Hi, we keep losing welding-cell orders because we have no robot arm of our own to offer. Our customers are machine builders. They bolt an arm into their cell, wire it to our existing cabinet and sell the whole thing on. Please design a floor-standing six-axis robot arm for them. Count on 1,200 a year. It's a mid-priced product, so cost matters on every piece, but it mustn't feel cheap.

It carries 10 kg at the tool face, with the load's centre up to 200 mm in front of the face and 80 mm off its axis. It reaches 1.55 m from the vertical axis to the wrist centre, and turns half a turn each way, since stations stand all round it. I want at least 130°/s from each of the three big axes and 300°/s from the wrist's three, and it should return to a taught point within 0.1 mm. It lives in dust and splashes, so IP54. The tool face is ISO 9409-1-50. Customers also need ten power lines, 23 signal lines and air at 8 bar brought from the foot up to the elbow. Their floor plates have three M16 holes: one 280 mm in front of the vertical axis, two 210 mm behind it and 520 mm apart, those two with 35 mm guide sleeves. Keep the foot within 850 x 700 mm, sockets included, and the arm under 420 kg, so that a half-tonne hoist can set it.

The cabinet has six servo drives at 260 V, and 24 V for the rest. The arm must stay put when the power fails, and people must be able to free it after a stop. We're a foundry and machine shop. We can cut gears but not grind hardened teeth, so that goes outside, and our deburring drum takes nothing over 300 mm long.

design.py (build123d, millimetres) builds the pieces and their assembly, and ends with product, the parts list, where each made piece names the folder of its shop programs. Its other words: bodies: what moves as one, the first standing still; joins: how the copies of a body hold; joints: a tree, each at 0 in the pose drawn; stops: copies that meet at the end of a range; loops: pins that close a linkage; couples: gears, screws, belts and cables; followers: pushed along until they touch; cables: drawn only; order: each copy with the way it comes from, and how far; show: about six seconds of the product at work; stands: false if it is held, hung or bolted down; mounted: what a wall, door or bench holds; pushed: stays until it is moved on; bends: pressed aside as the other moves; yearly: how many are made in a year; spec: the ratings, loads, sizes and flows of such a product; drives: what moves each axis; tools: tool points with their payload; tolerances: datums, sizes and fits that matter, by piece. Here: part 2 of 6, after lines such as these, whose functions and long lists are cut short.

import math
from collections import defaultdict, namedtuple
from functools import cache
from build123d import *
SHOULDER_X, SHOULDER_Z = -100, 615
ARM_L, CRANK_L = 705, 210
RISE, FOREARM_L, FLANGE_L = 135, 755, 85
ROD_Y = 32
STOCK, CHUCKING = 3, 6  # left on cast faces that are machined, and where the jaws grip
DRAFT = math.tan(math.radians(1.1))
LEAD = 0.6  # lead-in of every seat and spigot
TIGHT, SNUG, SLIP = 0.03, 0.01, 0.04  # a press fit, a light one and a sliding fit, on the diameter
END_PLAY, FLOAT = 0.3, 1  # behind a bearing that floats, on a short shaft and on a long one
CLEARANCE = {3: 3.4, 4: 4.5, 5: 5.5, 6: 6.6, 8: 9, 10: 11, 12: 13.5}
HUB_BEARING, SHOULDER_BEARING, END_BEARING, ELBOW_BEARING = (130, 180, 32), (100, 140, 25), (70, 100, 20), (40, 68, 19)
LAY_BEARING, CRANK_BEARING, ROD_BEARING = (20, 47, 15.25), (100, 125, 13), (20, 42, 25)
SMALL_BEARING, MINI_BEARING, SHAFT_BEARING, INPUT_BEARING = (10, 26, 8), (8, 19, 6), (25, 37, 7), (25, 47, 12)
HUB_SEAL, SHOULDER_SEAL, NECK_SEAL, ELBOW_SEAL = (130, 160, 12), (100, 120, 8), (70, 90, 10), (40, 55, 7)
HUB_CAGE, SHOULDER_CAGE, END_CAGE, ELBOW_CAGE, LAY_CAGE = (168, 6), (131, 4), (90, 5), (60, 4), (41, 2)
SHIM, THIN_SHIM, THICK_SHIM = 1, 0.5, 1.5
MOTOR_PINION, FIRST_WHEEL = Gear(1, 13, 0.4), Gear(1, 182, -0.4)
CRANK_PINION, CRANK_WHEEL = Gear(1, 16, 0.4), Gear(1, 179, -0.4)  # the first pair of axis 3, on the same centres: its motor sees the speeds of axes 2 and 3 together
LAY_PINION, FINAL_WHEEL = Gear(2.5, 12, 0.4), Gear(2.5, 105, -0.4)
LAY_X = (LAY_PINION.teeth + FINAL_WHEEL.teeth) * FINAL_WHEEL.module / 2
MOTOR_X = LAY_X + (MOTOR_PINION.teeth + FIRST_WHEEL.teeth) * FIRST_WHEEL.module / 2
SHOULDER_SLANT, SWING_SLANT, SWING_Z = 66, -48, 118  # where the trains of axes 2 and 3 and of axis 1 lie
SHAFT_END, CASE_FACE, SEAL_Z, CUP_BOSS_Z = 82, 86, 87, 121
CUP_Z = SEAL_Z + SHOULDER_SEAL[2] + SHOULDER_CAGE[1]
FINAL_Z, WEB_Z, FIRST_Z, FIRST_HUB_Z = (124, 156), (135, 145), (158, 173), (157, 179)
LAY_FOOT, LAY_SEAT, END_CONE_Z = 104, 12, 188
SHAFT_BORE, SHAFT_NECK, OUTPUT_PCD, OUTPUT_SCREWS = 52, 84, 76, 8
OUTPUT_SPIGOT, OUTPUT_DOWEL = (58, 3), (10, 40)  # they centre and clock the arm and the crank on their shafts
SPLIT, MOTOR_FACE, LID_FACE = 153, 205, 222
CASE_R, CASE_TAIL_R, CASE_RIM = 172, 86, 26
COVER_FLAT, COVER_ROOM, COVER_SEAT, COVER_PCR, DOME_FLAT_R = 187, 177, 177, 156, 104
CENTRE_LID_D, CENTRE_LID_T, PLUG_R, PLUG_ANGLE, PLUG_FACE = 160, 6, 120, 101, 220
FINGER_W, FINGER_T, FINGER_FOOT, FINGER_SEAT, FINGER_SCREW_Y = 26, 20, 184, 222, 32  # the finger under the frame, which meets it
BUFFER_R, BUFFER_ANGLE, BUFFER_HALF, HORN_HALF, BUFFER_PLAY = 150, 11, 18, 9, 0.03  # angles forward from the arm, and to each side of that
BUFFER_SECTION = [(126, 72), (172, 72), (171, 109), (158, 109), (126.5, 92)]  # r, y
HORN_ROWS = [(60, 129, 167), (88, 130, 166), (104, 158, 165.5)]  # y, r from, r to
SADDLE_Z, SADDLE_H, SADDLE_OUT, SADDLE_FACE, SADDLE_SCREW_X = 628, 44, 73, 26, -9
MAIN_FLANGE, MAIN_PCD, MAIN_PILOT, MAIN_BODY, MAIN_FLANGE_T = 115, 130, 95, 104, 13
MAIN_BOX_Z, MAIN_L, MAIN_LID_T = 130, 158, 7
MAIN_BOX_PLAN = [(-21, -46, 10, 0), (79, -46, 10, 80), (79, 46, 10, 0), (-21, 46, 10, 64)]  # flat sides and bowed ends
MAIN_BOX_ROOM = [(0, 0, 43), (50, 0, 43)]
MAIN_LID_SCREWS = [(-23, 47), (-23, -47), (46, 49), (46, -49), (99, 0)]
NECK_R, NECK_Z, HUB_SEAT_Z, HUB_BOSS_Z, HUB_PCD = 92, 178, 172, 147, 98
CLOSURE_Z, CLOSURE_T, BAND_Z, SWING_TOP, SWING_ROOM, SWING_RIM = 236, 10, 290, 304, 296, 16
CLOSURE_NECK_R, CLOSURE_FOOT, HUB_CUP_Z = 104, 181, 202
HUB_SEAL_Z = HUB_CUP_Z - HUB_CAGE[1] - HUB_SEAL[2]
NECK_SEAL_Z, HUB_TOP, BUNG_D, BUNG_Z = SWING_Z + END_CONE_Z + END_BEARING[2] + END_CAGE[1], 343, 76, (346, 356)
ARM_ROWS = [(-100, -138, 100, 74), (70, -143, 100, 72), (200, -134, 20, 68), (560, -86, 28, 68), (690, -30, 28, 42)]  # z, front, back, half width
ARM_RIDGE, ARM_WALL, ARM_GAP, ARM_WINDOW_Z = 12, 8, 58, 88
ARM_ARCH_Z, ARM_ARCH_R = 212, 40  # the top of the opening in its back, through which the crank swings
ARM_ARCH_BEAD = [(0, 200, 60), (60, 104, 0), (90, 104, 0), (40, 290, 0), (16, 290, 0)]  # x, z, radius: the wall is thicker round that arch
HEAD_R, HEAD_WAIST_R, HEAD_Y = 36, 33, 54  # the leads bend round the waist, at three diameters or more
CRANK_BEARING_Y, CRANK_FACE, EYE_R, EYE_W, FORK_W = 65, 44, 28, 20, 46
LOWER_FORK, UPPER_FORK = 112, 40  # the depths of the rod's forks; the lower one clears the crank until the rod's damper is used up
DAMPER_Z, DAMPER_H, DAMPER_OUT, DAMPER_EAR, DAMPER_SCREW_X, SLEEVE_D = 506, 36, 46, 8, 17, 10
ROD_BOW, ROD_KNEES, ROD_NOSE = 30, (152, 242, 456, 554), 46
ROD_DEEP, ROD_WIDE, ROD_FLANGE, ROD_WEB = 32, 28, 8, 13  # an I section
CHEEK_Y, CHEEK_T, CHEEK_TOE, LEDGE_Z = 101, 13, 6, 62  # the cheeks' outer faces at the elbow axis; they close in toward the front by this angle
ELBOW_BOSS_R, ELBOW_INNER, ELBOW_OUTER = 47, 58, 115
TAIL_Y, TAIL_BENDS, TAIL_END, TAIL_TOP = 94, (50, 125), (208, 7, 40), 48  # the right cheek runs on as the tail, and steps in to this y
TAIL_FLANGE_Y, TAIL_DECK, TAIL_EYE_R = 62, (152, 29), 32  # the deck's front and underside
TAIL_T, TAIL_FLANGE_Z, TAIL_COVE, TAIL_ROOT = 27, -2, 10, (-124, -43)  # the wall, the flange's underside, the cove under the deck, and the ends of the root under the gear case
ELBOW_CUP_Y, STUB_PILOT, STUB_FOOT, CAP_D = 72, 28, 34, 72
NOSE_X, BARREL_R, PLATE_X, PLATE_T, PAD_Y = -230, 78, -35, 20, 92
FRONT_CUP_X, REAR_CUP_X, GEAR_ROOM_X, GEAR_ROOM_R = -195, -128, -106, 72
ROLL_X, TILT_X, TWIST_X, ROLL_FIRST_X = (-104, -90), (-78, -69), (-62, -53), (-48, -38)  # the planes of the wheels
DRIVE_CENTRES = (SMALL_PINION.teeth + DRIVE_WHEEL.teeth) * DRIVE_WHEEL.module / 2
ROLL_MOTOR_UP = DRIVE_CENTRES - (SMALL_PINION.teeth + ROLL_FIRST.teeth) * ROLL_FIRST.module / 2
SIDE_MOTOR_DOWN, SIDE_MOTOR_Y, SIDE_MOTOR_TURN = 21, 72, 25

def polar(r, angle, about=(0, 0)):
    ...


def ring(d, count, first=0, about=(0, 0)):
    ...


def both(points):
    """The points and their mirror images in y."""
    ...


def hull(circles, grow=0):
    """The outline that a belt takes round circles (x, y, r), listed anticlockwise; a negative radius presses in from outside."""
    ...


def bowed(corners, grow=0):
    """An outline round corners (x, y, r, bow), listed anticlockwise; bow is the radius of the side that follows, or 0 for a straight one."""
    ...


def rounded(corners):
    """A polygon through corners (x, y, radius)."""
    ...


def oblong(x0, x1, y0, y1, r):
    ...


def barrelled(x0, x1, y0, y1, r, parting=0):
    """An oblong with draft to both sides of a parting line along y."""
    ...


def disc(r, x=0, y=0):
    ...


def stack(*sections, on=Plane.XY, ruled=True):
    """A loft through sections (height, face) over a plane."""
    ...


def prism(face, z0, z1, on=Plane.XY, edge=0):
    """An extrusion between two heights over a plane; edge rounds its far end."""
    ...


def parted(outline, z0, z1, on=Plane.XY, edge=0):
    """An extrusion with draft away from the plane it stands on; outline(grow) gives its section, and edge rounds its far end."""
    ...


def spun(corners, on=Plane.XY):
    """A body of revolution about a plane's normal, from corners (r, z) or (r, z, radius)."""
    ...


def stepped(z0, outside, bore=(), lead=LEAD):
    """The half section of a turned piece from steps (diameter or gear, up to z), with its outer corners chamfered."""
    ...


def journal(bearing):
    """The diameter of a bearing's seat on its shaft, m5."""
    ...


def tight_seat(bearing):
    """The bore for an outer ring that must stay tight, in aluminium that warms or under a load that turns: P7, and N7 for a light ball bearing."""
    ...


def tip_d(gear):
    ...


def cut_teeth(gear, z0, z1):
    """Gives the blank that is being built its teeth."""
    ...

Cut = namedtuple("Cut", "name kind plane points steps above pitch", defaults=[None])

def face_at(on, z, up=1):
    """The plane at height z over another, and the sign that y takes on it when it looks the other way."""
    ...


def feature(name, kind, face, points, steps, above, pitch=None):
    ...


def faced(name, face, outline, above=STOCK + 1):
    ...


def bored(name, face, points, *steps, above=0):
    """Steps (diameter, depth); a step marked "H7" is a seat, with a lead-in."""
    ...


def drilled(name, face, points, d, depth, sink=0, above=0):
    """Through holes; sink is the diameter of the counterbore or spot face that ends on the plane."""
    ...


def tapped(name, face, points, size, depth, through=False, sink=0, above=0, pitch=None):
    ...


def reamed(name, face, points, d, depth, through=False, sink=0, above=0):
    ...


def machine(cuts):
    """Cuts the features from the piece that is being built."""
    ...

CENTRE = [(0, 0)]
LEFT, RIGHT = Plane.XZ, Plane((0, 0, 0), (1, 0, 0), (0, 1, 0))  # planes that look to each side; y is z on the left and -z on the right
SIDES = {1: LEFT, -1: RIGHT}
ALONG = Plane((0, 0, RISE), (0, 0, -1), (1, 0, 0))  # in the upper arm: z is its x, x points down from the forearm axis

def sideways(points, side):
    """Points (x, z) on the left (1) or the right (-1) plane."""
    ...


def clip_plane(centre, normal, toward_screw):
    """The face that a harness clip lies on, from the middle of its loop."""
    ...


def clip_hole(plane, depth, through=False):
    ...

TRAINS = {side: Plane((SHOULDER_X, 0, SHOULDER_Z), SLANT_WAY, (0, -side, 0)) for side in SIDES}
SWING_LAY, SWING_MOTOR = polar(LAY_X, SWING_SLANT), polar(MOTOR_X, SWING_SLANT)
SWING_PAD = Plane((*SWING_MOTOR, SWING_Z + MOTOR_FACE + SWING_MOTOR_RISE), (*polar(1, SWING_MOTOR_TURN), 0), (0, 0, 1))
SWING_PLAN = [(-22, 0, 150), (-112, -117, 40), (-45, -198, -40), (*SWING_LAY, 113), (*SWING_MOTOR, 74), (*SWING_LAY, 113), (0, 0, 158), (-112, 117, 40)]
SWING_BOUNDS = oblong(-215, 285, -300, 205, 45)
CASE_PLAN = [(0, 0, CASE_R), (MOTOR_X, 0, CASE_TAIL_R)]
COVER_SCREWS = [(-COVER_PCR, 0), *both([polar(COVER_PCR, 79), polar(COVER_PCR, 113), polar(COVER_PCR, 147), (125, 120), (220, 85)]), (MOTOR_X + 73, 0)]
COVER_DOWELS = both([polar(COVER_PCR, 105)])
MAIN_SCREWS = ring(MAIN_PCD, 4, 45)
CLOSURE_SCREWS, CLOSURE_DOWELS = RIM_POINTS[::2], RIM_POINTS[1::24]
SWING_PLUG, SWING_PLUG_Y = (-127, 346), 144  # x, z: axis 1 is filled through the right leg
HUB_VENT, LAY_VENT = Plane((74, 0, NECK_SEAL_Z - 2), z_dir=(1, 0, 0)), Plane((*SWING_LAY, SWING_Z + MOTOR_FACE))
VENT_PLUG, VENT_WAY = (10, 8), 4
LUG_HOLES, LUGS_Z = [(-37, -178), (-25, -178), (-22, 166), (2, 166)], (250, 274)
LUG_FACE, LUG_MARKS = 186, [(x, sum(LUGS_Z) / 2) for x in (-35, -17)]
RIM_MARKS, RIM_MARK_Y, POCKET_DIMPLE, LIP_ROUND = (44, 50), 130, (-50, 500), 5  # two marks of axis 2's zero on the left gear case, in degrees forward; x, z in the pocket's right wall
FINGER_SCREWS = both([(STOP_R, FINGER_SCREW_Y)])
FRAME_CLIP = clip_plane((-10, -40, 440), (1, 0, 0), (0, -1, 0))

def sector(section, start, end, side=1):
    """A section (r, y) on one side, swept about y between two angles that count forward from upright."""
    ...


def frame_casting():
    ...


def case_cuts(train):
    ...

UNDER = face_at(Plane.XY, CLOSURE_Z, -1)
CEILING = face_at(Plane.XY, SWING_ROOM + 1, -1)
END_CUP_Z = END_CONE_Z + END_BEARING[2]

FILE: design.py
LAY_TOP = FIRST_HUB_Z[1] + LAY_BEARING[2]
LAY_SEAT_Z = LAY_TOP + SHIM
FRAME_CUTS = [
    faced("closure face", UNDER, SWING_BOUNDS),
    bored("hub seats", CEILING, CENTRE, (112, 0), (END_BEARING[1], SWING_Z + END_CUP_Z + SHIM - SWING_ROOM - 1, "H7"), (NECK_SEAL[1], NECK_SEAL_Z + NECK_SEAL[2] - SWING_ROOM - 1, "H7"), (BUNG_D, BUNG_Z[1] - SWING_ROOM), above=2),
    bored("lay shaft seat", CEILING, [SWING_LAY], (64, 0), (LAY_BEARING[1], LAY_SEAT_Z - FIRST_HUB_Z[1], "H7"), (LAY_CAGE[0], LAY_SEAT_Z + LAY_CAGE[1] - FIRST_HUB_Z[1]), above=2),
    tapped("closure screws", UNDER, CLOSURE_SCREWS, 6, 14),
    tapped("finger screws", UNDER, FINGER_SCREWS, 10, 24),
    reamed("closure dowels", UNDER, CLOSURE_DOWELS, 8, 12),
    feature("motor seat", "line bore", CEILING, [SWING_MOTOR], [(MAIN_PILOT, SWING_PAD.origin.Z + STOCK - SWING_ROOM)], 2),
    Cut("motor face", "groove", face_at(SWING_PAD, STOCK + 1, -1)[0], CENTRE, [(158, STOCK + 1)], MAIN_PILOT),  # cut from below, through the seat
]
CASE_CUTS = [
    *[cut for train in TRAINS.values() for cut in case_cuts(train)],
    tapped("oil plug", face_at(RIGHT, SWING_PLUG_Y), sideways([SWING_PLUG], -1), 16, 15, through=True, sink=44, above=10),
]
FRAME_TOP_HOLES = [tapped("motor screws", face_at(SWING_PAD, 0), MAIN_SCREWS, 8, 16), clip_hole(FRAME_CLIP, 14, through=True),
                   feature("calibration marks", "ream blind", face_at(LEFT, LUG_FACE), LUG_MARKS, [(4, 3)], 0),
                   *[feature("zero mark", "ream blind", face_at(Plane((SHOULDER_X, -RIM_MARK_Y, SHOULDER_Z)).rotated((0, -angle, 0)), CASE_R + 0.5), CENTRE, [(4, 4)], 0) for angle in RIM_MARKS],
                   tapped("vent plugs", face_at(HUB_VENT, 0), CENTRE, VENT_PLUG[0], 10, pitch=1), drilled("vent way", face_at(HUB_VENT, 0), CENTRE, VENT_WAY, 30),
                   tapped("vent plugs", face_at(LAY_VENT, 0), CENTRE, VENT_PLUG[0], 9, through=True, pitch=1)]
FRAME_JIG = [drilled("calibration holes", face_at(Plane.XY, LUGS_Z[1]), LUG_HOLES, 6, LUGS_Z[1] - LUGS_Z[0])]


def make_frame():
    with BuildPart() as part:
        add(frame_casting())
        machine(FRAME_JIG + FRAME_CUTS + CASE_CUTS + FRAME_TOP_HOLES)
    return part.part


# ================================================================ closure under the frame
CLOSURE_DRAIN = (120, 30)


def closure_room():
    return spun([(0, 160), (64.5, 160), (66, HUB_SEAL_Z + STOCK), (76, HUB_SEAL_Z + STOCK), (77, HUB_CUP_Z + STOCK), (86, HUB_CUP_Z + STOCK), (87, CLOSURE_Z + STOCK), (85, 260), (0, 260)])


@cache
def closure_casting():
    with BuildPart() as body:
        add(stack((CLOSURE_Z - CLOSURE_T - 1.5, hull(SWING_PLAN, -1.5)), (CLOSURE_Z + STOCK, hull(SWING_PLAN, -1))))
        add(spun([(0, CLOSURE_FOOT), (CLOSURE_NECK_R - 1, CLOSURE_FOOT, 5), (CLOSURE_NECK_R + 1, CLOSURE_Z - CLOSURE_T - 0.5, 0), (0, CLOSURE_Z - CLOSURE_T - 0.5)]))
        add(spun([(0, 211), (34, 211, 5), (38, 228), (0, 228)], Plane((*SWING_LAY, 0))))
        add(closure_room(), mode=Mode.SUBTRACT)
    return body.part


CLOSURE_TOP = face_at(Plane.XY, CLOSURE_Z)
CLOSURE_CUTS = [
    faced("joint face", CLOSURE_TOP, SWING_BOUNDS),
    bored("hub seats", CLOSURE_TOP, CENTRE, (HUB_BEARING[1], CLOSURE_Z - HUB_CUP_Z, "H7"), (HUB_CAGE[0], CLOSURE_Z - HUB_CUP_Z + HUB_CAGE[1]),
          (HUB_SEAL[1], CLOSURE_Z - HUB_SEAL_Z, "H7"), (138, CLOSURE_Z - CLOSURE_FOOT + 0.5)),
    bored("lay shaft seat", CLOSURE_TOP, [SWING_LAY], (LAY_BEARING[1], CLOSURE_Z - SWING_Z - LAY_FOOT, "H7"), (LAY_CAGE[0], CLOSURE_Z - SWING_Z - LAY_FOOT + LAY_CAGE[1])),
    reamed("dowels", CLOSURE_TOP, CLOSURE_DOWELS, 8, CLOSURE_T + 2, through=True),
    drilled("screw holes", CLOSURE_TOP, CLOSURE_SCREWS, CLEARANCE[6], CLOSURE_T + 2),
    tapped("drain hole", CLOSURE_TOP, [CLOSURE_DRAIN], 16, CLOSURE_T + 2, through=True),
    bored("screws", face_at(Plane.XY, CLOSURE_Z - CLOSURE_T, -1), CLOSURE_SCREWS, (16, 0), above=STOCK),
    bored("drain plug", face_at(Plane.XY, CLOSURE_Z - CLOSURE_T, -1), [CLOSURE_DRAIN], (24, 0), above=STOCK),
]


def make_closure():
    with BuildPart() as part:
        add(closure_casting())
        machine(CLOSURE_CUTS)
    return part.part


FINGER_CUTS = [drilled("screws", face_at(Plane.XZ, -FINGER_SEAT), [(y, FINGER_T / 2) for _, y in FINGER_SCREWS], CLEARANCE[10], CLOSURE_Z - FINGER_SEAT)]


def finger_blank():
    end, half = FINGER_SCREW_Y + 13, FINGER_W / 2
    side = [(half, FINGER_FOOT, 4), (half, FINGER_SEAT, 6), (end, FINGER_SEAT, 3), (end, CLOSURE_Z, 3)]
    return rounded(side + [(-x, y, r) for x, y, r in side[::-1]])


def make_stop_finger():
    with BuildPart() as part:
        extrude(finger_blank(), FINGER_T, dir=(0, 0, 1))
        machine(FINGER_CUTS)
    return part.part


# ================================================================ shoulder covers: one casting, with the oil plugs on either side
DRAIN_R, DRAIN_ANGLE, DRAIN_FACE, DRAIN_FLOOR = 73, 90 - SHOULDER_SLANT, 183, 171  # at the lowest point, under the motor


@cache
def cover_room():
    """The oil room."""
    with BuildPart() as room:
        add(stack((SPLIT - 20, hull(CASE_PLAN, -CASE_RIM - 1)), (SPLIT - STOCK, hull(CASE_PLAN, -CASE_RIM)), (171, hull(CASE_PLAN, -CASE_RIM - 1.5)), (COVER_ROOM, hull(CASE_PLAN, -CASE_RIM - 9))))
        add(spun([(0, 174), (134, 174), (132, 196, 16), (104, 205, 20), (66, 205, 4), (62, 187), (47, 187), (46, END_CUP_Z - STOCK), (42, END_CUP_Z - STOCK), (41, 245), (0, 245)])
            - prism(disc(36, LAY_X), COVER_ROOM - 1, 230))
        add(stack((170, disc(45, MOTOR_X)), (225, disc(43, MOTOR_X))))
        add(stack((SPLIT - 19, disc(tip_d(FIRST_WHEEL) / 2 + 5, LAY_X)), (COVER_ROOM - 1.5, disc(tip_d(FIRST_WHEEL) / 2 + 3.5, LAY_X))))
        for side in (1, -1):  # a channel to each place of the drain
            channel = [(*polar(r, side * DRAIN_ANGLE, (MOTOR_X, 0)), 6) for r in (40, DRAIN_R - 1)]
            add(stack((SPLIT - 18, hull(channel, 0.5)), (DRAIN_FLOOR, hull(channel, -0.5))))
    return room.part


@cache
def cover_casting():
    with BuildPart() as body:
        add(stack((SPLIT - STOCK, hull(CASE_PLAN)), (COVER_FLAT, hull(CASE_PLAN, -1.3))))
        fillet(body.faces().sort_by(Axis.Z)[-1].edges(), 12)
        add(spun([(0, 170), (CASE_R - 5, 170), (CASE_R - 7, 181), (140, 213, 80), (DOME_FLAT_R, LID_FACE, 20), (0, LID_FACE)]))
        add(stack((COVER_FLAT - 2, oblong(-62, 62, -62, 62, 16)), (MOTOR_FACE + STOCK, oblong(-59, 59, -59, 59, 14)), on=Plane((MOTOR_X, 0, 0))))
        nose = [(LAY_X, 0, 33), (MOTOR_X - 55, -44, 8), (MOTOR_X - 55, 44, 8)]
        add(stack((COVER_FLAT - 2, hull(nose, 4)), (MOTOR_FACE - 1, hull(nose))))
        add(spun([(0, 190), (22, 190), (20, MOTOR_FACE + 3, 2), (0, MOTOR_FACE + 3)], Plane((LAY_X, 0, 0))))
        add(spun([(0, LID_FACE - 1), (78.5, LID_FACE - 1), (78.3, LID_FACE + CHUCKING), (0, LID_FACE + CHUCKING)]))  # a spigot to hold it by, milled off with the lid's seat
        add([spun([(0, 200), (21, 200), (18, PLUG_FACE, 3), (0, PLUG_FACE)], Plane((x, y, 0))) for x, y in both([polar(PLUG_R, PLUG_ANGLE)])])
        add([spun([(0, COVER_SEAT + 2), (14, COVER_SEAT + 2, 2), (16, LID_FACE), (0, LID_FACE)], Plane((x, y, 0))) for x, y in COVER_SCREWS + COVER_DOWELS], mode=Mode.SUBTRACT)
        add(cover_room(), mode=Mode.SUBTRACT)
    return body.part


def cover_cuts(side):
    inside = face_at(Plane.XY, SPLIT, -1)
    return [
        faced("joint face", inside, hull(CASE_PLAN, 40)),
        bored("shaft seat", face_at(Plane.XY, 190, -1), CENTRE, (128, 0), (END_BEARING[1], END_CUP_Z + SHIM - 190, "H7"), (END_CAGE[0], LID_FACE - 194), above=STOCK + 1),
        bored("lay shaft seat", face_at(Plane.XY, FIRST_HUB_Z[1], -1), [(LAY_X, 0)], (64, 0), (LAY_BEARING[1], LAY_SEAT_Z - FIRST_HUB_Z[1], "H7"), (LAY_CAGE[0], LAY_SEAT_Z + LAY_CAGE[1] - FIRST_HUB_Z[1]), above=3),
        reamed("dowels", inside, COVER_DOWELS, 8, COVER_SEAT + 2 - SPLIT, through=True),
        bored("lid seat", face_at(Plane.XY, LID_FACE), CENTRE, (CENTRE_LID_D, CENTRE_LID_T, "H7"), above=CHUCKING + 1),
        bored("motor seat", face_at(Plane((MOTOR_X, 0, 0)), MOTOR_FACE), CENTRE, (154, 0), (MAIN_PILOT, 8, "H7"), above=STOCK + 1),
        tapped("motor screws", face_at(Plane((MOTOR_X, 0, 0)), MOTOR_FACE), MAIN_SCREWS, 8, 16),
        drilled("screw holes", inside, COVER_SCREWS, CLEARANCE[8], COVER_SEAT + 2 - SPLIT),
        bored("screws", face_at(Plane.XY, COVER_SEAT), COVER_SCREWS, (16, 0), above=3),
        tapped("equipment holes", face_at(Plane.XY, LID_FACE), ring(190, 3, 184), 8, 10),
        tapped("oil plug", face_at(Plane.XY, PLUG_FACE - 8), [polar(PLUG_R, side * PLUG_ANGLE)], 16, 18, through=True, sink=26, above=STOCK + 9),
        tapped("drain plug", face_at(Plane.XY, DRAIN_FACE), [polar(DRAIN_R, -side * DRAIN_ANGLE, (MOTOR_X, 0))], 10, DRAIN_FACE - DRAIN_FLOOR + 1, through=True, sink=16, above=MOTOR_FACE - DRAIN_FACE, pitch=1),
    ]


def make_left_cover():
    with BuildPart() as part:
        add(cover_casting())
        machine(cover_cuts(1))
    return part.part


def make_right_cover():
    with BuildPart() as part:
        add(cover_casting())
        machine(cover_cuts(-1))
    return part.part


CENTRE_LID_SECTION = stepped(LID_FACE - CENTRE_LID_T, [(CENTRE_LID_D - 2 * SLIP, LID_FACE)], [(CENTRE_LID_D - 14, LID_FACE - 3), (0, LID_FACE)], lead=1)


@cache
def make_centre_lid():
    with BuildPart() as part:
        add(spun(CENTRE_LID_SECTION))
    return part.part


# ================================================================ gears of axes 1 to 3
def big_wheel(foot, shaft_d, shoulder_z, shoulder_d, top, spigot=None):
    """The half section of a final wheel on its hollow shaft, with a thin forged web."""
    (z0, z1), (w0, w1), tip, bore, r, end = FINAL_Z, WEB_Z, tip_d(FINAL_WHEEL) / 2, SHAFT_BORE / 2, shaft_d / 2, journal(END_BEARING) / 2
    nose, pilot = (foot - spigot[1], (spigot[0] - 0.02) / 2) if spigot else (foot, 0)
    return [(bore, nose + 1), (bore + 1, nose), *[(pilot - LEAD, nose), (pilot, nose + LEAD), (pilot, foot)] * bool(spigot), (r - 1, foot), (r, foot + 1), (r, shoulder_z), (shoulder_d / 2, shoulder_z),
            (shoulder_d / 2 + 3, w0, 5), (tip - 22, w0, 5), (tip - 17, z0), (tip, z0), (tip, z1), (tip - 17, z1), (tip - 22, w1, 5),
            (SHAFT_NECK / 2 + 4, w1, 8), (SHAFT_NECK / 2, END_CONE_Z), (end, END_CONE_Z), (end, top - 1), (end - 1, top), (bore + 1, top), (bore, top - 1)]


HUB_FOOT = HUB_SEAT_Z - SWING_Z
HUB_WHEEL_SECTION = big_wheel(HUB_FOOT, journal(HUB_BEARING), HUB_CUP_Z + HUB_BEARING[2] - SWING_Z, 146, HUB_TOP - SWING_Z)
FINAL_WHEEL_SECTION = big_wheel(SHAFT_END, journal(SHOULDER_BEARING), CUP_Z + SHOULDER_BEARING[2], 114, END_CUP_Z + 2, OUTPUT_SPIGOT)
# The output screws are of class 12.9, drawn to 50 kN each: friction alone holds 2280 N m
OUTPUT_HOLES, OUTPUT_DOWELS = ring(OUTPUT_PCD, OUTPUT_SCREWS), ring(OUTPUT_PCD, 2, 180 / OUTPUT_SCREWS)
HUB_WHEEL_CUTS = [tapped("base screws", face_at(Plane.XY, HUB_FOOT, -1), ring(HUB_PCD, 10), 12, 24)]
FINAL_WHEEL_CUTS = [tapped("arm screws", face_at(Plane.XY, SHAFT_END, -1), OUTPUT_HOLES, 12, 27), reamed("arm dowels", face_at(Plane.XY, SHAFT_END, -1), OUTPUT_DOWELS, OUTPUT_DOWEL[0], OUTPUT_DOWEL[1] / 2 + 1)]


def output_cuts(plane, seat):
    """The face of the arm or the crank that meets its shaft; the screws' heads lie at seat."""
    face = face_at(plane, SHAFT_END)
    return [bored("shaft face", face, CENTRE, (150, 0), (OUTPUT_SPIGOT[0], OUTPUT_SPIGOT[1] + 1, "H7"), above=STOCK + 1),
            drilled("shaft holes", face, OUTPUT_HOLES, CLEARANCE[12], SHAFT_END - seat), reamed("shaft dowels", face, OUTPUT_DOWELS, OUTPUT_DOWEL[0], SHAFT_END - seat + STOCK + 1, through=True)]


def make_hub_wheel():
    with BuildPart() as part:
        add(spun(HUB_WHEEL_SECTION))
        machine(HUB_WHEEL_CUTS)
        cut_teeth(FINAL_WHEEL, *FINAL_Z)
    return part.part


@cache
def make_final_wheel():
    with BuildPart() as part:
        add(spun(FINAL_WHEEL_SECTION))
        machine(FINAL_WHEEL_CUTS)
        cut_teeth(FINAL_WHEEL, *FINAL_Z)
    return part.part


Key = namedtuple("Key", "width length middle shaft_d")  # DIN 6885 A, square
LAY_KEY = Key(6, 20, sum(FIRST_HUB_Z) / 2, LAY_BEARING[0])
KEY_GRIP = 0.02  # a P9 keyseat is so much narrower than its key


def key_floor(key):
    return key.shaft_d / 2 - 0.6 * key.width


def keyway_top(key):
    return key_floor(key) + key.width + 0.2


def cut_keyseat(key):
    """A closed keyseat on the +x side of the shaft that is being built."""
    with BuildSketch(Plane((key_floor(key), 0, key.middle), (0, 0, 1), (1, 0, 0))) as seat:
        SlotOverall(key.length, key.width - KEY_GRIP)
    extrude(seat.sketch, key.width, mode=Mode.SUBTRACT)


def cut_keyway(key, z0, z1):
    add(prism(oblong(0, keyway_top(key), -key.width / 2, key.width / 2, 0), z0, z1), mode=Mode.SUBTRACT)


LAY_SHAFT_SECTION = stepped(LAY_FOOT, [(journal(LAY_BEARING), LAY_FOOT + LAY_BEARING[2]), (LAY_PINION, FIRST_HUB_Z[0]), (journal(LAY_BEARING), LAY_TOP)])
FIRST_WHEEL_SECTION, CRANK_WHEEL_SECTION = (stepped(FIRST_HUB_Z[0], [(44, FIRST_Z[0]), (gear, FIRST_Z[1]), (44, FIRST_HUB_Z[1] - 3), (30, FIRST_HUB_Z[1])], [(LAY_BEARING[0] - TIGHT, FIRST_HUB_Z[1])])
                                            for gear in (FIRST_WHEEL, CRANK_WHEEL))
FIRST_WHEEL_CUTS = [drilled("lightening holes", face_at(Plane.XY, FIRST_Z[1]), ring(104, 6, 30), 40, FIRST_Z[1] - FIRST_Z[0])]


@cache
def make_lay_shaft():
    with BuildPart() as part:
        add(spun(LAY_SHAFT_SECTION))
        cut_teeth(LAY_PINION, LAY_FOOT + LAY_BEARING[2], FIRST_HUB_Z[0])
        cut_keyseat(LAY_KEY)
    return part.part


@cache
def make_first_wheel():
    with BuildPart() as part:
        add(spun(FIRST_WHEEL_SECTION))
        machine(FIRST_WHEEL_CUTS)
        cut_keyway(LAY_KEY, *FIRST_HUB_Z)
        cut_teeth(FIRST_WHEEL, *FIRST_Z)
    return part.part


def make_crank_first_wheel():
    with BuildPart() as part:
        add(spun(CRANK_WHEEL_SECTION))
        machine(FIRST_WHEEL_CUTS)
        cut_keyway(LAY_KEY, *FIRST_HUB_Z)
        cut_teeth(CRANK_WHEEL, *FIRST_Z)
    return part.part


# ================================================================ bung in the frame, over the hub: it seals the base and grips each cable
# Its holes are slit to the rim for fitting; the slits close and are left out
# The leads keep to its left half, since the crank and the rod swing over the right
Lead = namedtuple("Lead", "d at angle")  # diameter, place in the bung, place round a clip

HARNESS = {"motor 1": Lead(9, (8, 1), 180), "motor 2": Lead(9, (5, -10), 60), "motor 3": Lead(9, (19, 0.5), 300),
           "resolver 1": Lead(6, (13, -15.5), 120), "resolver 2": Lead(6, (6, -19.5), 0), "resolver 3": Lead(6, (18.5, -9), 240),
           "wrist motors": Lead(13, (-5.5, -1), 50), "user lines": Lead(11, (-4.5, -17.5), 295), "wrist resolvers": Lead(10, (-15, -10.5), 215), "air": Lead(8, (-19.5, 1.5), 150)}
BUNG_COLLAR, BUNG_GRIP = 3, 0.6


def make_harness_bung():
    r, (foot, seat) = (BUNG_D + BUNG_GRIP) / 2, BUNG_Z
    with BuildPart() as part:
        add(spun([(0, foot), (r - 1, foot), (r, foot + 2), (r + 0.2, seat), (r + 3, seat), (r + 3, seat + BUNG_COLLAR), (0, seat + BUNG_COLLAR)]))
        add([prism(disc((lead.d - BUNG_GRIP / 2) / 2, *lead.at), foot, seat + BUNG_COLLAR) for lead in HARNESS.values()], mode=Mode.SUBTRACT)
    return part.part


# ================================================================ lid of a main motor's terminal box
def motor_lid_room():
    return stack((-12, hull(MAIN_BOX_ROOM, -1)), (-2, hull(MAIN_BOX_ROOM)), (MAIN_LID_T - 4, hull(MAIN_BOX_ROOM, -2))) + spun([(0, 0), (18, 0), (16, MAIN_LID_T, 1), (0, MAIN_LID_T)])


@cache
def motor_lid_casting():
    with BuildPart() as body:
        add(stack((-2, bowed(MAIN_BOX_PLAN)), (MAIN_LID_T, bowed(MAIN_BOX_PLAN, -0.4))))
        fillet(body.faces().sort_by(Axis.Z)[-1].edges(), 2)
        add(spun([(0, 1), (23, 1), (20, MAIN_LID_T + 4, 2), (0, MAIN_LID_T + 4)]))
        add(motor_lid_room(), mode=Mode.SUBTRACT)
    return body.part


MOTOR_LID_CUTS = [
    faced("joint face", face_at(Plane.XY, 0, -1), bowed(MAIN_BOX_PLAN, 40)),
    drilled("screws", face_at(Plane.XY, MAIN_LID_T - 0.5), MAIN_LID_SCREWS, CLEARANCE[4], MAIN_LID_T, sink=9, above=1),
]


@cache
def make_motor_lid():
    with BuildPart() as part:
        add(motor_lid_casting())
        machine(MOTOR_LID_CUTS)
    return part.part


# ================================================================ lower arm
def arm_section(front, back, half, inset=0):
    """A box with a flat ridge down its front."""
    r = max(13 - inset, 5)
    side = [(back - inset - 1.5, half - inset, r), (front + inset, half - inset, r), (front - ARM_RIDGE + inset, 10, 8)]
    return rounded([(back - inset, 0, 0), *side, (front - ARM_RIDGE + inset - 0.3, 0, 0), *[(x, -y, c) for x, y, c in side[::-1]]])


def arm_front(z):
    (z0, x0, *_), (z1, x1, *_) = ARM_ROWS[2:4]
    return x0 + (x1 - x0) * (z - z0) / (z1 - z0)


ARM_TAPER = math.degrees(math.atan2(arm_front(300) - arm_front(200), 100))
DAMPER_AT = Pos(arm_front(DAMPER_Z), 0, DAMPER_Z) * Rot(0, ARM_TAPER, 0)
DAMPER_SCREW = (DAMPER_AT * Pos(DAMPER_SCREW_X, 0, 0)).position
ARM_HALF = ARM_ROWS[2][3]
ARM_STOP_HOLES = [polar(120, angle) for angle in (163, 172, 190, 199)]
ARM_CLIPS = [clip_plane((-26, -26, 112), (1, 0, 0), (0, -1, 0)), clip_plane((-36, -6, 598), (-1, 0, 0), (0, 1, 0))]


def horn(side=1, grow=0):
    """The core of a buffer, about upright; its ends have draft."""
    wide = math.tan(math.radians(HORN_HALF))
    rows = [(y, rounded([(way * (r * wide + grow - (y - 60) * DRAFT), side * r, 3) for way, r in ((-1, r0 - grow), (1, r0 - grow), (1, r1 + grow), (-1, r1 + grow))])) for y, r0, r1 in HORN_ROWS]
    return stack(*rows[:-1], (rows[-1][0] + grow, rows[-1][1]), on=SIDES[side])


@cache
def arm_outside():
    with BuildPart() as body:
        add(stack(*[(z, arm_section(front, back, half)) for z, front, back, half in ARM_ROWS]))
        foot = [(-103, -96, 50), (93, -96, 92), (93, 50, 100), (18, 200, 0), (60, 800, 0), (-181, 800, 0), (-181, 40, 0)]
        add(parted(lambda grow: rounded([[v * (1 + grow / 100) for v in corner] for corner in foot]), -100, 100, LEFT), mode=Mode.INTERSECT)
        add(spun([(0, 50), (72, 50), (66, SHAFT_END + STOCK, 3), (0, SHAFT_END + STOCK)], LEFT))
        add(spun([(0, 50), (86, 50), (80, SHAFT_END, 4), (0, SHAFT_END)], RIGHT))
        head = [(HEAD_R - 1, HEAD_Y + STOCK, 2), (HEAD_R, 35, 4), (HEAD_WAIST_R, 28, 6)]
        add(spun([(0, HEAD_Y + STOCK), *head, *[(r, -y, c) for r, y, c in head[::-1]], (0, -HEAD_Y - STOCK)], LEFT).moved(Pos(0, 0, ARM_L)))
        for side, plane in SIDES.items():  # a shallow panel in each side of the neck
            neck = Plane((0, -side * ARM_HALF, ARM_ROWS[3][0]), (1, 0, 0), (0, -side * 5, 1))
            panel = lambda inset: rounded([(x, side * z, 6 - inset) for x, z in ((-58 + inset, 14 + inset), (10 - inset, 14 + inset), (10 - inset, 76 - inset), (-32 + inset, 76 - inset))])
            add(stack((-2, panel(2)), (1, panel(0)), on=neck), mode=Mode.SUBTRACT)
        add([parted(lambda grow: disc(12 + grow, DAMPER_SCREW.X, side * DAMPER_SCREW.Z), 60, ARM_HALF + 2, plane) for side, plane in SIDES.items()])
        add([horn(side).rotate(Axis.Y, -BUFFER_ANGLE) for side in SIDES])
    return body.part


@cache
def arm_room():
    """The cable way up the arm, open at the foot and in front of the elbow."""
    with BuildPart() as room:
        rows = [(z, arm_section(front, back, half, ARM_WALL)) for z, front, back, half in ARM_ROWS[2:4]]
        add(stack((-110, arm_section(-136, 120, ARM_GAP + ARM_WALL, ARM_WALL)), (70, arm_section(-143, 120, ARM_GAP + ARM_WALL, ARM_WALL)), *rows, (655, arm_section(-45, 28, 48, ARM_WALL))))
        add([prism(disc(9, DAMPER_SCREW.X, side * DAMPER_SCREW.Z), 55, 80, plane) for side, plane in SIDES.items()], mode=Mode.SUBTRACT)
        add(prism(rounded([(-ARM_GAP + 1, -120, 0), (ARM_GAP - 1, -120, 0), (ARM_GAP - 1, 10, 80), (36, ARM_WINDOW_Z, 26), (-36, ARM_WINDOW_Z, 26), (-ARM_GAP + 1, 10, 80)]), -200, -100, Plane.YZ))
        add(prism(rounded(ARM_ARCH_BEAD), -ARM_HALF, ARM_HALF, LEFT), mode=Mode.SUBTRACT)
        add(prism(rounded([(side * (ARM_GAP - 1), z, r) for side, z, r in ((-1, -120, 14), (1, -120, 14), (1, ARM_ARCH_Z, ARM_ARCH_R), (-1, ARM_ARCH_Z, ARM_ARCH_R))]), -20, 140, Plane.YZ))
        add(prism(rounded([(-110, 575, 0), (-45, 575, 10), (-12, 668, 10), (-30, 700, 0), (-110, 700, 0)]) - disc(HEAD_WAIST_R + 0.5, 0, ARM_L), -25, 25, LEFT))
        add([parted(lambda grow: disc(r + 1 + grow), 40, 110, plane) for r, plane in ((SHAFT_BORE / 2, LEFT), (54, RIGHT))])
        add(spun([(0, ARM_GAP - 2), (80, ARM_GAP - 2), (76, ARM_GAP + 1.5), (0, ARM_GAP + 1.5)], RIGHT))  # a sunk ring round the crank's hub
        add(prism(disc(54) - disc(SHAFT_BORE / 2 + 3), ARM_GAP - STOCK, 70, LEFT), mode=Mode.SUBTRACT)
        x, z = polar(BUFFER_R + 6, 90 + BUFFER_ANGLE)  # the walls are thicker behind the horns
        add([stack((ARM_GAP - 4, disc(28, x, side * z)), (ARM_HALF - 4, disc(44, x, side * z)), on=plane) for side, plane in SIDES.items()], mode=Mode.SUBTRACT)
        add(prism(oblong(7, 45, -10, 10, 6), -14, 0, ARM_CLIPS[0]), mode=Mode.SUBTRACT)
        add(prism(oblong(9, 32, -9, 9, 8), -48, 0, ARM_CLIPS[1]), mode=Mode.SUBTRACT)
    return room.part


@cache
def arm_casting():
    return arm_outside() - arm_room()


ARM_SCREW_SEAT = ARM_GAP
ARM_CUTS = [
    *output_cuts(LEFT, ARM_SCREW_SEAT),
    bored("shaft screws", face_at(LEFT, ARM_SCREW_SEAT, -1), OUTPUT_HOLES, (25, 0), above=STOCK + 1),
    # The crank bearing's outer ring floats, so that each shaft alone places its link
    bored("crank bearing seat", face_at(RIGHT, SHAFT_END - 2), CENTRE, (168, 0), (CRANK_BEARING[1], SHAFT_END - 2 - CRANK_BEARING_Y + FLOAT, "H7"), (118, SHAFT_END - ARM_GAP + 2), above=STOCK),
    clip_hole(ARM_CLIPS[0], 14, through=True), clip_hole(ARM_CLIPS[1], 14),
    tapped("stop holes", face_at(LEFT, 74), ARM_STOP_HOLES, 8, 17, through=True, above=1),
    *[cut for side, plane in SIDES.items() for cut in (
        bored("stub seat", face_at(plane, HEAD_Y), [(0, side * ARM_L)], (2 * HEAD_R + 4, 0), (STUB_PILOT, HEAD_Y - STUB_FOOT + 1, "H7"), above=STOCK + 1),
        tapped("stub screw", face_at(plane, STUB_FOOT - 1), [(0, side * ARM_L)], 12, 24),
        tapped("damper screw", face_at(plane, ARM_HALF + 0.5), [(DAMPER_SCREW.X, side * DAMPER_SCREW.Z)], 6, 19, through=True, sink=24, above=3))],
]


def make_lower_arm():
    with BuildPart() as part:
        add(arm_casting())
        machine(ARM_CUTS)
    return part.part


@cache
def make_buffer():
    with BuildPart() as part:
        add(sector(BUFFER_SECTION, -BUFFER_HALF, BUFFER_HALF))
        add(horn(grow=BUFFER_PLAY), mode=Mode.SUBTRACT)
    return part.part


DAMPER_SEAT = ARM_HALF + 0.5 + DAMPER_EAR


def damper_pocket(end):
    """Open toward the arm."""
    return prism(oblong(-32, 32, -7, 7, 6), 12 - DAMPER_OUT, end, Plane.YZ)


def make_damper():
    with BuildPart() as part:
        outline = [(DAMPER_SCREW_X + 25, DAMPER_SEAT, 0), (-10, DAMPER_SEAT, 10), (-22, 52, 8), (-DAMPER_OUT, 44, 5)]
        add(prism(rounded(outline + [(x, -y, r) for x, y, r in outline[::-1]]), -DAMPER_H, DAMPER_H))
        add(prism(arm_section(-0.2, 80, ARM_HALF + 0.5), -DAMPER_H, DAMPER_H), mode=Mode.SUBTRACT)
        add(prism(rounded([(-70, -DAMPER_H / 2 - 1, 0), (DAMPER_SCREW_X + 14, -DAMPER_H / 2 + 3, 14), (DAMPER_SCREW_X + 14, DAMPER_H / 2 - 3, 14), (-70, DAMPER_H / 2 + 1, 0)]), -90, 90, LEFT), mode=Mode.INTERSECT)
        add(prism(disc(SLEEVE_D / 2, DAMPER_SCREW_X), -90, 90, LEFT), mode=Mode.SUBTRACT)
        add(damper_pocket(0), mode=Mode.SUBTRACT)
    return part.part


# ================================================================ crank and rod
EYE_Y0, EYE_Y1 = ROD_Y - EYE_W / 2, ROD_Y + EYE_W / 2
ROD_RING_W, ROD_BALL = 16, 35.5  # of the spherical bearing


def eye_cuts(r, face):
    """The eye that a rod bearing is pressed into."""
    return [
        bored("eye seat", face, [(CRANK_L, 0)], (2 * r + 8, 0), (tight_seat(ROD_BEARING), (EYE_W + ROD_RING_W) / 2, "H7"), (38, EYE_W + 0.5), above=STOCK + 1),
    ]


CRANK_PARTING = CRANK_FACE - 5


def crank_room():
    r = SHAFT_BORE / 2
    return spun([(0, CRANK_PARTING - 20), (r - 1, CRANK_PARTING - 20), (r, CRANK_PARTING), (r - 1.5, SHAFT_END + 20), (0, SHAFT_END + 20)], RIGHT)


@cache
def crank_casting():
    with BuildPart() as body:
        add(spun([(0, CRANK_PARTING), (57.5, CRANK_PARTING), (57, ARM_GAP - 3, 2), (54, ARM_GAP - 2), (53.5, SHAFT_END + STOCK), (0, SHAFT_END + STOCK)], RIGHT))
        rows = [(48, 37, 54, 27), (75, 30, 54, 33), (105, EYE_Y0 + 1, EYE_Y1 + 3, 27), (120, EYE_Y0 + 1, EYE_Y1 - 0.5, 24), (CRANK_L - 10, EYE_Y0 + 1, EYE_Y1 - 0.5, 22)]  # x, y from, y to, half depth
        add(stack(*[(x, barrelled(y0, y1, -half, half, 2, CRANK_PARTING)) for x, y0, y1, half in rows], on=Plane.YZ))
        add(spun([(0, EYE_Y0), (EYE_R - 0.5, EYE_Y0), (EYE_R, CRANK_PARTING), (EYE_R - 0.2, EYE_Y1 + 3), (0, EYE_Y1 + 3)], RIGHT).moved(Pos(CRANK_L, 0, 0)))
        add(crank_room(), mode=Mode.SUBTRACT)
    return body.part


CRANK_CUTS = [
    bored("screw face", face_at(RIGHT, CRANK_FACE, -1), CENTRE, (98, 0), above=12),
    *output_cuts(RIGHT, CRANK_FACE),
    Cut("bearing journal", "spigot", face_at(RIGHT, SHAFT_END)[0], CENTRE, [(journal(CRANK_BEARING), SHAFT_END - CRANK_BEARING_Y)], 0),
    *eye_cuts(EYE_R, face_at(RIGHT, EYE_Y1)),
]


def make_crank():
    with BuildPart() as part:
        add(crank_casting())
        machine(CRANK_CUTS)
    return part.part


SADDLE_FOOT, SADDLE_TOP = SADDLE_Z - SADDLE_H / 2, SADDLE_Z + SADDLE_H / 2


def rod_outline(grow, foot, top, corner):
    """The bowed bar from the side. Above its last knee the front flares out to the nose."""
    (k0, k1, k2, k3), half = ROD_KNEES, ROD_DEEP / 2 + grow
    knees = [(0, k0, 80), (-ROD_BOW, k1, 80), (-ROD_BOW, k2, 80), (0, k3, 36)]
    flare = -half - (ROD_NOSE - ROD_DEEP / 2) * min((top - k3) / (SADDLE_FOOT - k3), 1)
    nose = [(flare, top + grow, corner)] + [(flare, SADDLE_FOOT, 8)] * (top > SADDLE_FOOT)
    return rounded([(half, foot - grow, corner), *[(x + half, z, r) for x, z, r in knees], (half, top + grow, corner), *nose, *[(x - half, z, r) for x, z, r in knees[::-1]], (-half, foot - grow, corner)])


@cache
def rod_casting():
    with BuildPart() as body:
        half = parted(lambda grow: rod_outline(grow, LOWER_FORK + 6, SADDLE_TOP + 4, 5), 0, ROD_WIDE / 2, LEFT, edge=2.5)
        add([half, half.mirror(Plane.XZ)])
        add(stack(*[(z, barrelled(-wide / 2, wide / 2, -deep / 2, deep / 2, 7)) for z, deep, wide in ((LOWER_FORK + 8, ROD_DEEP + 1, FORK_W - 2), (LOWER_FORK + 40, ROD_DEEP - 4, ROD_WIDE - 2))], on=Plane.XY.rotated((0, 0, -90))))
        groove = stack(*[(y, rod_outline(grow - ROD_FLANGE, LOWER_FORK + 12, SADDLE_FOOT - 2, 4)) for y, grow in ((ROD_WEB / 2, -1.5), (FORK_W / 2, 1.5))], on=LEFT)
        add([groove, groove.mirror(Plane.XZ)], mode=Mode.SUBTRACT)
        forks = [(0, [(0, 0, EYE_R - 3), (0, LOWER_FORK + 2, 18)]), (ARM_L, [(0, ARM_L, EYE_R - 3), (-20, SADDLE_TOP + 9, 8), (9, SADDLE_TOP + 9, 8)])]
        for pin, outline in forks:
            add(parted(lambda grow: hull(outline, grow), -FORK_W / 2, FORK_W / 2, LEFT))
            add(parted(lambda grow: disc(18.5 + grow, 0, pin), -FORK_W / 2 - 2, FORK_W / 2 + 2, LEFT))
    return body.part


FORK_GAP, PIN_END = ROD_BEARING[2] + 0.1, FORK_W / 2 + 0.5
ROD_CUTS = [
    *[Cut(name, "slot", Plane((28, 0, z), (0, 0, way), (1, 0, 0)), oblong(-40, end, y0, y1, 7), [(y1 - y0, 57)], 0) for z, way, deep in ((0, 1, LOWER_FORK), (ARM_L, -1, UPPER_FORK))
      for name, end, y0, y1 in (("fork", deep, -FORK_GAP / 2, FORK_GAP / 2), ("pin face", 40, PIN_END, 40), ("pin face", 40, -40, -PIN_END))],
    reamed("pin holes", face_at(LEFT, PIN_END), [(0, 0), (0, ARM_L)], ROD_BEARING[0], 2 * PIN_END, through=True),
    tapped("damper screws", face_at(LEFT, ROD_WIDE / 2), [(SADDLE_SCREW_X, SADDLE_Z)], 6, ROD_WIDE, through=True),
]


def make_rod():
    with BuildPart() as part:
        add(rod_casting())
        machine(ROD_CUTS)
    return part.part


SADDLE_SEAT = ROD_WIDE / 2 + DAMPER_EAR


def make_rod_damper():
    """A saddle on the rod's nose, with a screw through each ear."""
    half, rear = SADDLE_H / 2, SADDLE_SCREW_X + 16
    with BuildPart() as part:
        add(prism(rounded([(rear, -half, 8), (rear, half, 8), (-SADDLE_OUT, half, 4), (-SADDLE_OUT, half - SADDLE_FACE, 6), (-ROD_NOSE - 4, -half, 3)]), -SADDLE_SEAT, SADDLE_SEAT, LEFT))
        fillet(part.faces().filter_by(Axis.Y).edges(), 2)
        add(prism(oblong(-ROD_NOSE, 40, -ROD_WIDE / 2, ROD_WIDE / 2, 2), -half, half), mode=Mode.SUBTRACT)
        add(prism(disc(SLEEVE_D / 2, SADDLE_SCREW_X), -SADDLE_SEAT, SADDLE_SEAT, LEFT), mode=Mode.SUBTRACT)
    return part.part


ROD_PIN_SECTION = stepped(-PIN_END + 0.5, [(ROD_BEARING[0] - 0.02, PIN_END), (30, PIN_END + 4)])
ROD_PIN_CUTS = [tapped("lock screw", face_at(Plane.XY, -PIN_END + 0.5, -1), CENTRE, 8, 16)]


@cache
def make_rod_pin():
    with BuildPart() as part:
        add(spun(ROD_PIN_SECTION))
        machine(ROD_PIN_CUTS)
    return part.part


# ================================================================ elbow
STUB_HEAD = ELBOW_CUP_Y + ELBOW_BEARING[2]
STUB_SEAT = STUB_HEAD - 8
STUB_SECTION = stepped(STUB_FOOT, [(STUB_PILOT - 0.02, HEAD_Y + SHIM), (journal(ELBOW_BEARING), STUB_HEAD), (50, STUB_HEAD + 9)], [(CLEARANCE[12], STUB_SEAT), (20, STUB_HEAD + 9)])
CAP_SECTION = stepped(ELBOW_OUTER - 7, [(CAP_D + 3 * TIGHT, ELBOW_OUTER), (CAP_D + 4, ELBOW_OUTER + 3)], [(CAP_D - 8, ELBOW_OUTER - 1), (0, ELBOW_OUTER + 1.5), (48, ELBOW_OUTER + 3)], lead=1)  # it is levered off by its rim


@cache
def make_stub_shaft():
    with BuildPart() as part:
        add(spun(STUB_SECTION))
    return part.part


@cache
def make_elbow_cap():
    with BuildPart() as part:
        add(spun(CAP_SECTION))
    return part.part


# ================================================================ upper arm housing
ROLL_LAY, ROLL_MOTOR = (-DRIVE_CENTRES, 0), (-ROLL_MOTOR_UP, 0)
TILT_MOTOR, TWIST_MOTOR = (SIDE_MOTOR_DOWN, -SIDE_MOTOR_Y), (SIDE_MOTOR_DOWN, SIDE_MOTOR_Y)
SMALL_MOTORS, SMALL_TURNS = [ROLL_MOTOR, TILT_MOTOR, TWIST_MOTOR], [0, SIDE_MOTOR_TURN, -SIDE_MOTOR_TURN]
GEAR_CASE_PLAN = [(*ROLL_LAY, 46, 400), (*TILT_MOTOR, 50, 300), (*TWIST_MOTOR, 50, 400)]
# The barrel swells into the gear case: x, the barrel's radius, and the share that the gear case has in the section
BODY_ROWS = [(NOSE_X + 10, 73, 0.02), (-180, 73, 0.02), (-145, 76, 0.03), (-115, 80, 0.09), (-92, 81, 0.32), (-74, 81, 0.72), (-56, 81, 0.96), (PLATE_X + STOCK, 81, 1)]
HUMP_ROWS = [(-176, 48, 18), (-128, 65, 26), (-90, 76, 34), (-56, 77, 37)]  # over the lay shaft: x, height over the forearm axis, radius
PLATE_SCREWS = both([(-72, 47), (-30, 80), (68, 46)])
PLATE_DOWELS = both([(-52, 65)])
PAD_HOLES = [(x, RISE + z) for x in (-170, -132, -89) for z in (-36, 38)]
RIB_HOLE, RIB_PAD_Y, CHEEK_HOLE, CHEEK_HOLE_Y = (-213, RISE + 5), 83, (-78, -14), 90
FILL_AT, FILL_Y, DRAIN_AT = (-58, RISE + 55), 67, (60, 0)  # the gear room is filled on its right shoulder, and drained between the two lower motors
LAY_BEARING_X = GEAR_ROOM_X - 1 - SMALL_BEARING[2]
CHEEK_FACE = Plane((0, -CHEEK_Y, 0), (1, 0, 0), (0, -1, 0)).rotated((0, 0, -CHEEK_TOE))  # of the left cheek
CHEEK_KNEE, CHEEK_CORNER = (-158, LEDGE_Z), (-84, 1 - ELBOW_BOSS_R)  # its front edge


def body_section(r, share):
    return bowed([[share * v for v in corner] for corner in GEAR_CASE_PLAN], (1 - share) * r)


def left_side():
    """A cheek of the fork with its elbow boss, the ledge and rib that carry it in to the barrel, and the pads for the user's equipment."""
    (knee_x, knee_z), (corner_x, foot), boss = CHEEK_KNEE, CHEEK_CORNER, ELBOW_BOSS_R - 1
    across = Plane(CHEEK_FACE.origin, -CHEEK_FACE.z_dir, CHEEK_FACE.x_dir)
    outline = lambda grow: rounded([(knee_x - 16 - grow, knee_z + 30, 0), (knee_x + 3 - grow, knee_z, 0), (corner_x + 2 - grow, foot + 3 - grow, 42), (0, foot + 3 - grow, 0), (0, boss + grow, 0),
                                    (-52 + grow, boss + grow, 10), (-52 + grow, knee_z + 30, 0)])
    # A bead runs round the cheek's edge, and on as a rib to the cable holder's boss
    edge = lambda inset, r: [(RIB_HOLE[0] - 5 + inset, RIB_HOLE[1] - 4, 3), (knee_x + 1.1 * inset, knee_z, 20), (corner_x + 0.6 * inset, foot + inset, r), (-15, foot + inset, 3)]
    bead = parted(lambda grow: rounded(edge(-1 - grow, 45) + edge(12 + grow, 33)[::-1]), 40, ELBOW_OUTER, LEFT)
    bead &= prism(rounded([(-2, -60, 0), (-2, 150, 0), (42, 150, 0), (42, LEDGE_Z + 4, 0), (CHEEK_T - 3, LEDGE_Z - 6, 0), (CHEEK_T - 3, -60, 0)]), -220, 20, across)
    with BuildPart() as side:
        add(prism(rounded([(0, -60, 0), (0, LEDGE_Z + 2, 9), (70, LEDGE_Z + 22, 0), (70, LEDGE_Z + 6, 0), (CHEEK_T, LEDGE_Z - 10, 10), (CHEEK_T, -60, 0)]), -220, 20, across))
        add(parted(outline, 0, ELBOW_OUTER, LEFT), mode=Mode.INTERSECT)
        add(bead.fillet(2.5, bead.faces().sort_by(Axis.Y)[0].edges()))
        add(spun([(0, ELBOW_INNER), (38, ELBOW_INNER, 3), (ELBOW_BOSS_R - 2, CHEEK_Y - CHEEK_T - 8), (ELBOW_BOSS_R + 1, CHEEK_Y - CHEEK_T - 2, 10), (ELBOW_BOSS_R - 1, ELBOW_OUTER + STOCK, 7), (0, ELBOW_OUTER + STOCK)], LEFT))
        pad = stack((50, oblong(-154, -68, RISE - 52, RISE + 54, 16)), (PAD_Y - 3, oblong(-144, -76, RISE - 47, RISE + 49, 12)), on=LEFT)
        add(pad.fillet(4, pad.faces().sort_by(Axis.Y)[0].edges()))
        add([spun([(0, 45), (17, 45), (9, PAD_Y + 2, 3), (0, PAD_Y + 2)], LEFT).moved(Pos(x, 0, z)) for x, z in PAD_HOLES])
        add(spun([(0, 66), (12, 66), (9, RIB_PAD_Y + 2, 3), (0, RIB_PAD_Y + 2)], LEFT).moved(Pos(RIB_HOLE[0], 0, RIB_HOLE[1])))
    return side.part


def tail_plan(inset, inner=None):
    """The tail's wall from above; with inner, all that lies between it and that y."""
    line = [(*polar(-68, CHEEK_TOE, (0, CHEEK_Y - 0.5)), 0), (0, CHEEK_Y - 0.5, 60), (TAIL_BENDS[0], CHEEK_Y - 0.5, 40), (TAIL_BENDS[1], TAIL_Y, 40), (CRANK_L + 60, TAIL_Y, 0)]
    back = [(x, y - TAIL_T, r) for x, y, r in line] if inner is None else [(line[0][0], inner, 0), (line[-1][0], inner, 0)]
    return rounded([(x, y - inset, r) for x, y, r in line] + back[::-1])


def tail():
    """A ribbed wall with a deep flange along its top, rooted in the ledge and the gear case. From its end a deck crosses over the rod's fork, and a web goes down to the eye."""
    (deck_x, deck_z), (end_x, end_z, end_r), (root_front, root_rear) = TAIL_DECK, TAIL_END, TAIL_ROOT
    outline = [(0, 0, ELBOW_BOSS_R - 2), (-45, 10 - TAIL_TOP, 10), (end_x, -end_z, end_r)]
    with BuildPart() as part:
        add(prism(tail_plan(0), -60, 60))
        add(prism(tail_plan(4, TAIL_FLANGE_Y), TAIL_FLANGE_Z, 60))
        deck = prism(rounded([(deck_x, EYE_Y0 + 1, 6), (CRANK_L + 20, EYE_Y0 + 1, 6), (CRANK_L + 20, TAIL_Y - 6, 0), (deck_x - 24, TAIL_Y - 6, 0), (deck_x - 24, TAIL_FLANGE_Y, 0), (deck_x, TAIL_FLANGE_Y, TAIL_COVE)]), TAIL_FLANGE_Z, 60)
        add(deck - prism(oblong(0, TAIL_FLANGE_Y, -60, deck_z, TAIL_COVE), 0, CRANK_L + 60, Plane.YZ))
        add(parted(lambda grow: hull(outline, grow + 1), 0, ELBOW_OUTER, RIGHT), mode=Mode.INTERSECT)
        gusset = [(root_rear, LEDGE_Z, 0), (root_front, LEDGE_Z, 0), (-58, TAIL_FLANGE_Z + 1, 20), (root_rear, TAIL_FLANGE_Z + 1, 0)]  # from the elbow boss up to the ledge
        heel = [(root_rear + 18, TAIL_TOP - 3, 0), (root_rear + 1, TAIL_TOP, 14), (root_rear, LEDGE_Z + 12, 0), (-60, LEDGE_Z + 12, 0), (-60, TAIL_TOP - 3, 0)]  # from the flange up to the gear case
        for corners, outer in ((gusset, CHEEK_Y - 16), (heel, CHEEK_Y - 7)):
            add(prism(rounded([(x, -z, r) for x, z, r in corners]), TAIL_FLANGE_Y + 1, outer, RIGHT))
        add(stack((TAIL_Y - 3, hull([(92, 0, 8), (CRANK_L - 26, 0, 8)])), (TAIL_Y + 8, hull([(92, 0, 5), (CRANK_L - 36, 0, 5)])), on=RIGHT))
        add(prism(hull([(CRANK_L, 0, TAIL_EYE_R - 1), (deck_x + 10, -deck_z - 7, 8), (CRANK_L + 10, -deck_z - 3, 8)]), EYE_Y0 + 0.5, EYE_Y1 - 0.5, RIGHT))
        add(prism(disc(TAIL_EYE_R, CRANK_L), EYE_Y0 - 2, EYE_Y1, RIGHT))
    return part.part


@cache
def housing_outside():
    with BuildPart() as body:
        add(stack(*[(x, body_section(r, share)) for x, r, share in BODY_ROWS], on=ALONG, ruled=False))
        add(spun([(0, NOSE_X - STOCK), (BARREL_R + 2, NOSE_X - STOCK, 6), (BARREL_R + 2, NOSE_X + 14, 6), (BARREL_R - 10, NOSE_X + 28), (0, NOSE_X + 28)], ALONG))
        add(stack(*[(x, disc(r, -height)) for x, height, r in HUMP_ROWS], on=ALONG, ruled=False))
        side = left_side()
        add([side, side.mirror(Plane.XZ)])
        add(tail())
    return body.part


@cache
def housing_room():
    """The gear room and the bore for the tube."""
    with BuildPart() as room:
        add(spun([(0, NOSE_X - 40), (46, NOSE_X - 40), (46, FRONT_CUP_X - STOCK), (42, FRONT_CUP_X - STOCK), (42, FRONT_CUP_X + 8), (60, FRONT_CUP_X + 16, 8), (60, REAR_CUP_X - 16, 8), (42, REAR_CUP_X - 8), (42, REAR_CUP_X + STOCK),
                  (46, REAR_CUP_X + STOCK), (46, GEAR_ROOM_X), (GEAR_ROOM_R, GEAR_ROOM_X, 1), (GEAR_ROOM_R, PLATE_X + 30), (0, PLATE_X + 30)], ALONG))
        add(prism(disc(36, *ROLL_LAY), -52, PLATE_X + 30, ALONG))
        add(prism(disc(17, *ROLL_LAY), GEAR_ROOM_X + 0.5, -50, ALONG))
        lobe = spun([(0, TILT_X[0] - 4), (12, TILT_X[0] - 4, 3), (36, PLATE_X - 20, 15), (37, PLATE_X + 30), (0, PLATE_X + 30)])
        add([lobe.moved(ALONG.location * Pos(*at)) for at in (TILT_MOTOR, TWIST_MOTOR)])
        add([parted(lambda grow: disc(23 + grow), 40, 145, plane) for plane in SIDES.values()])
    return room.part


@cache
def housing_casting():
    return housing_outside() - housing_room()


PLATE_FACE = face_at(ALONG, PLATE_X)
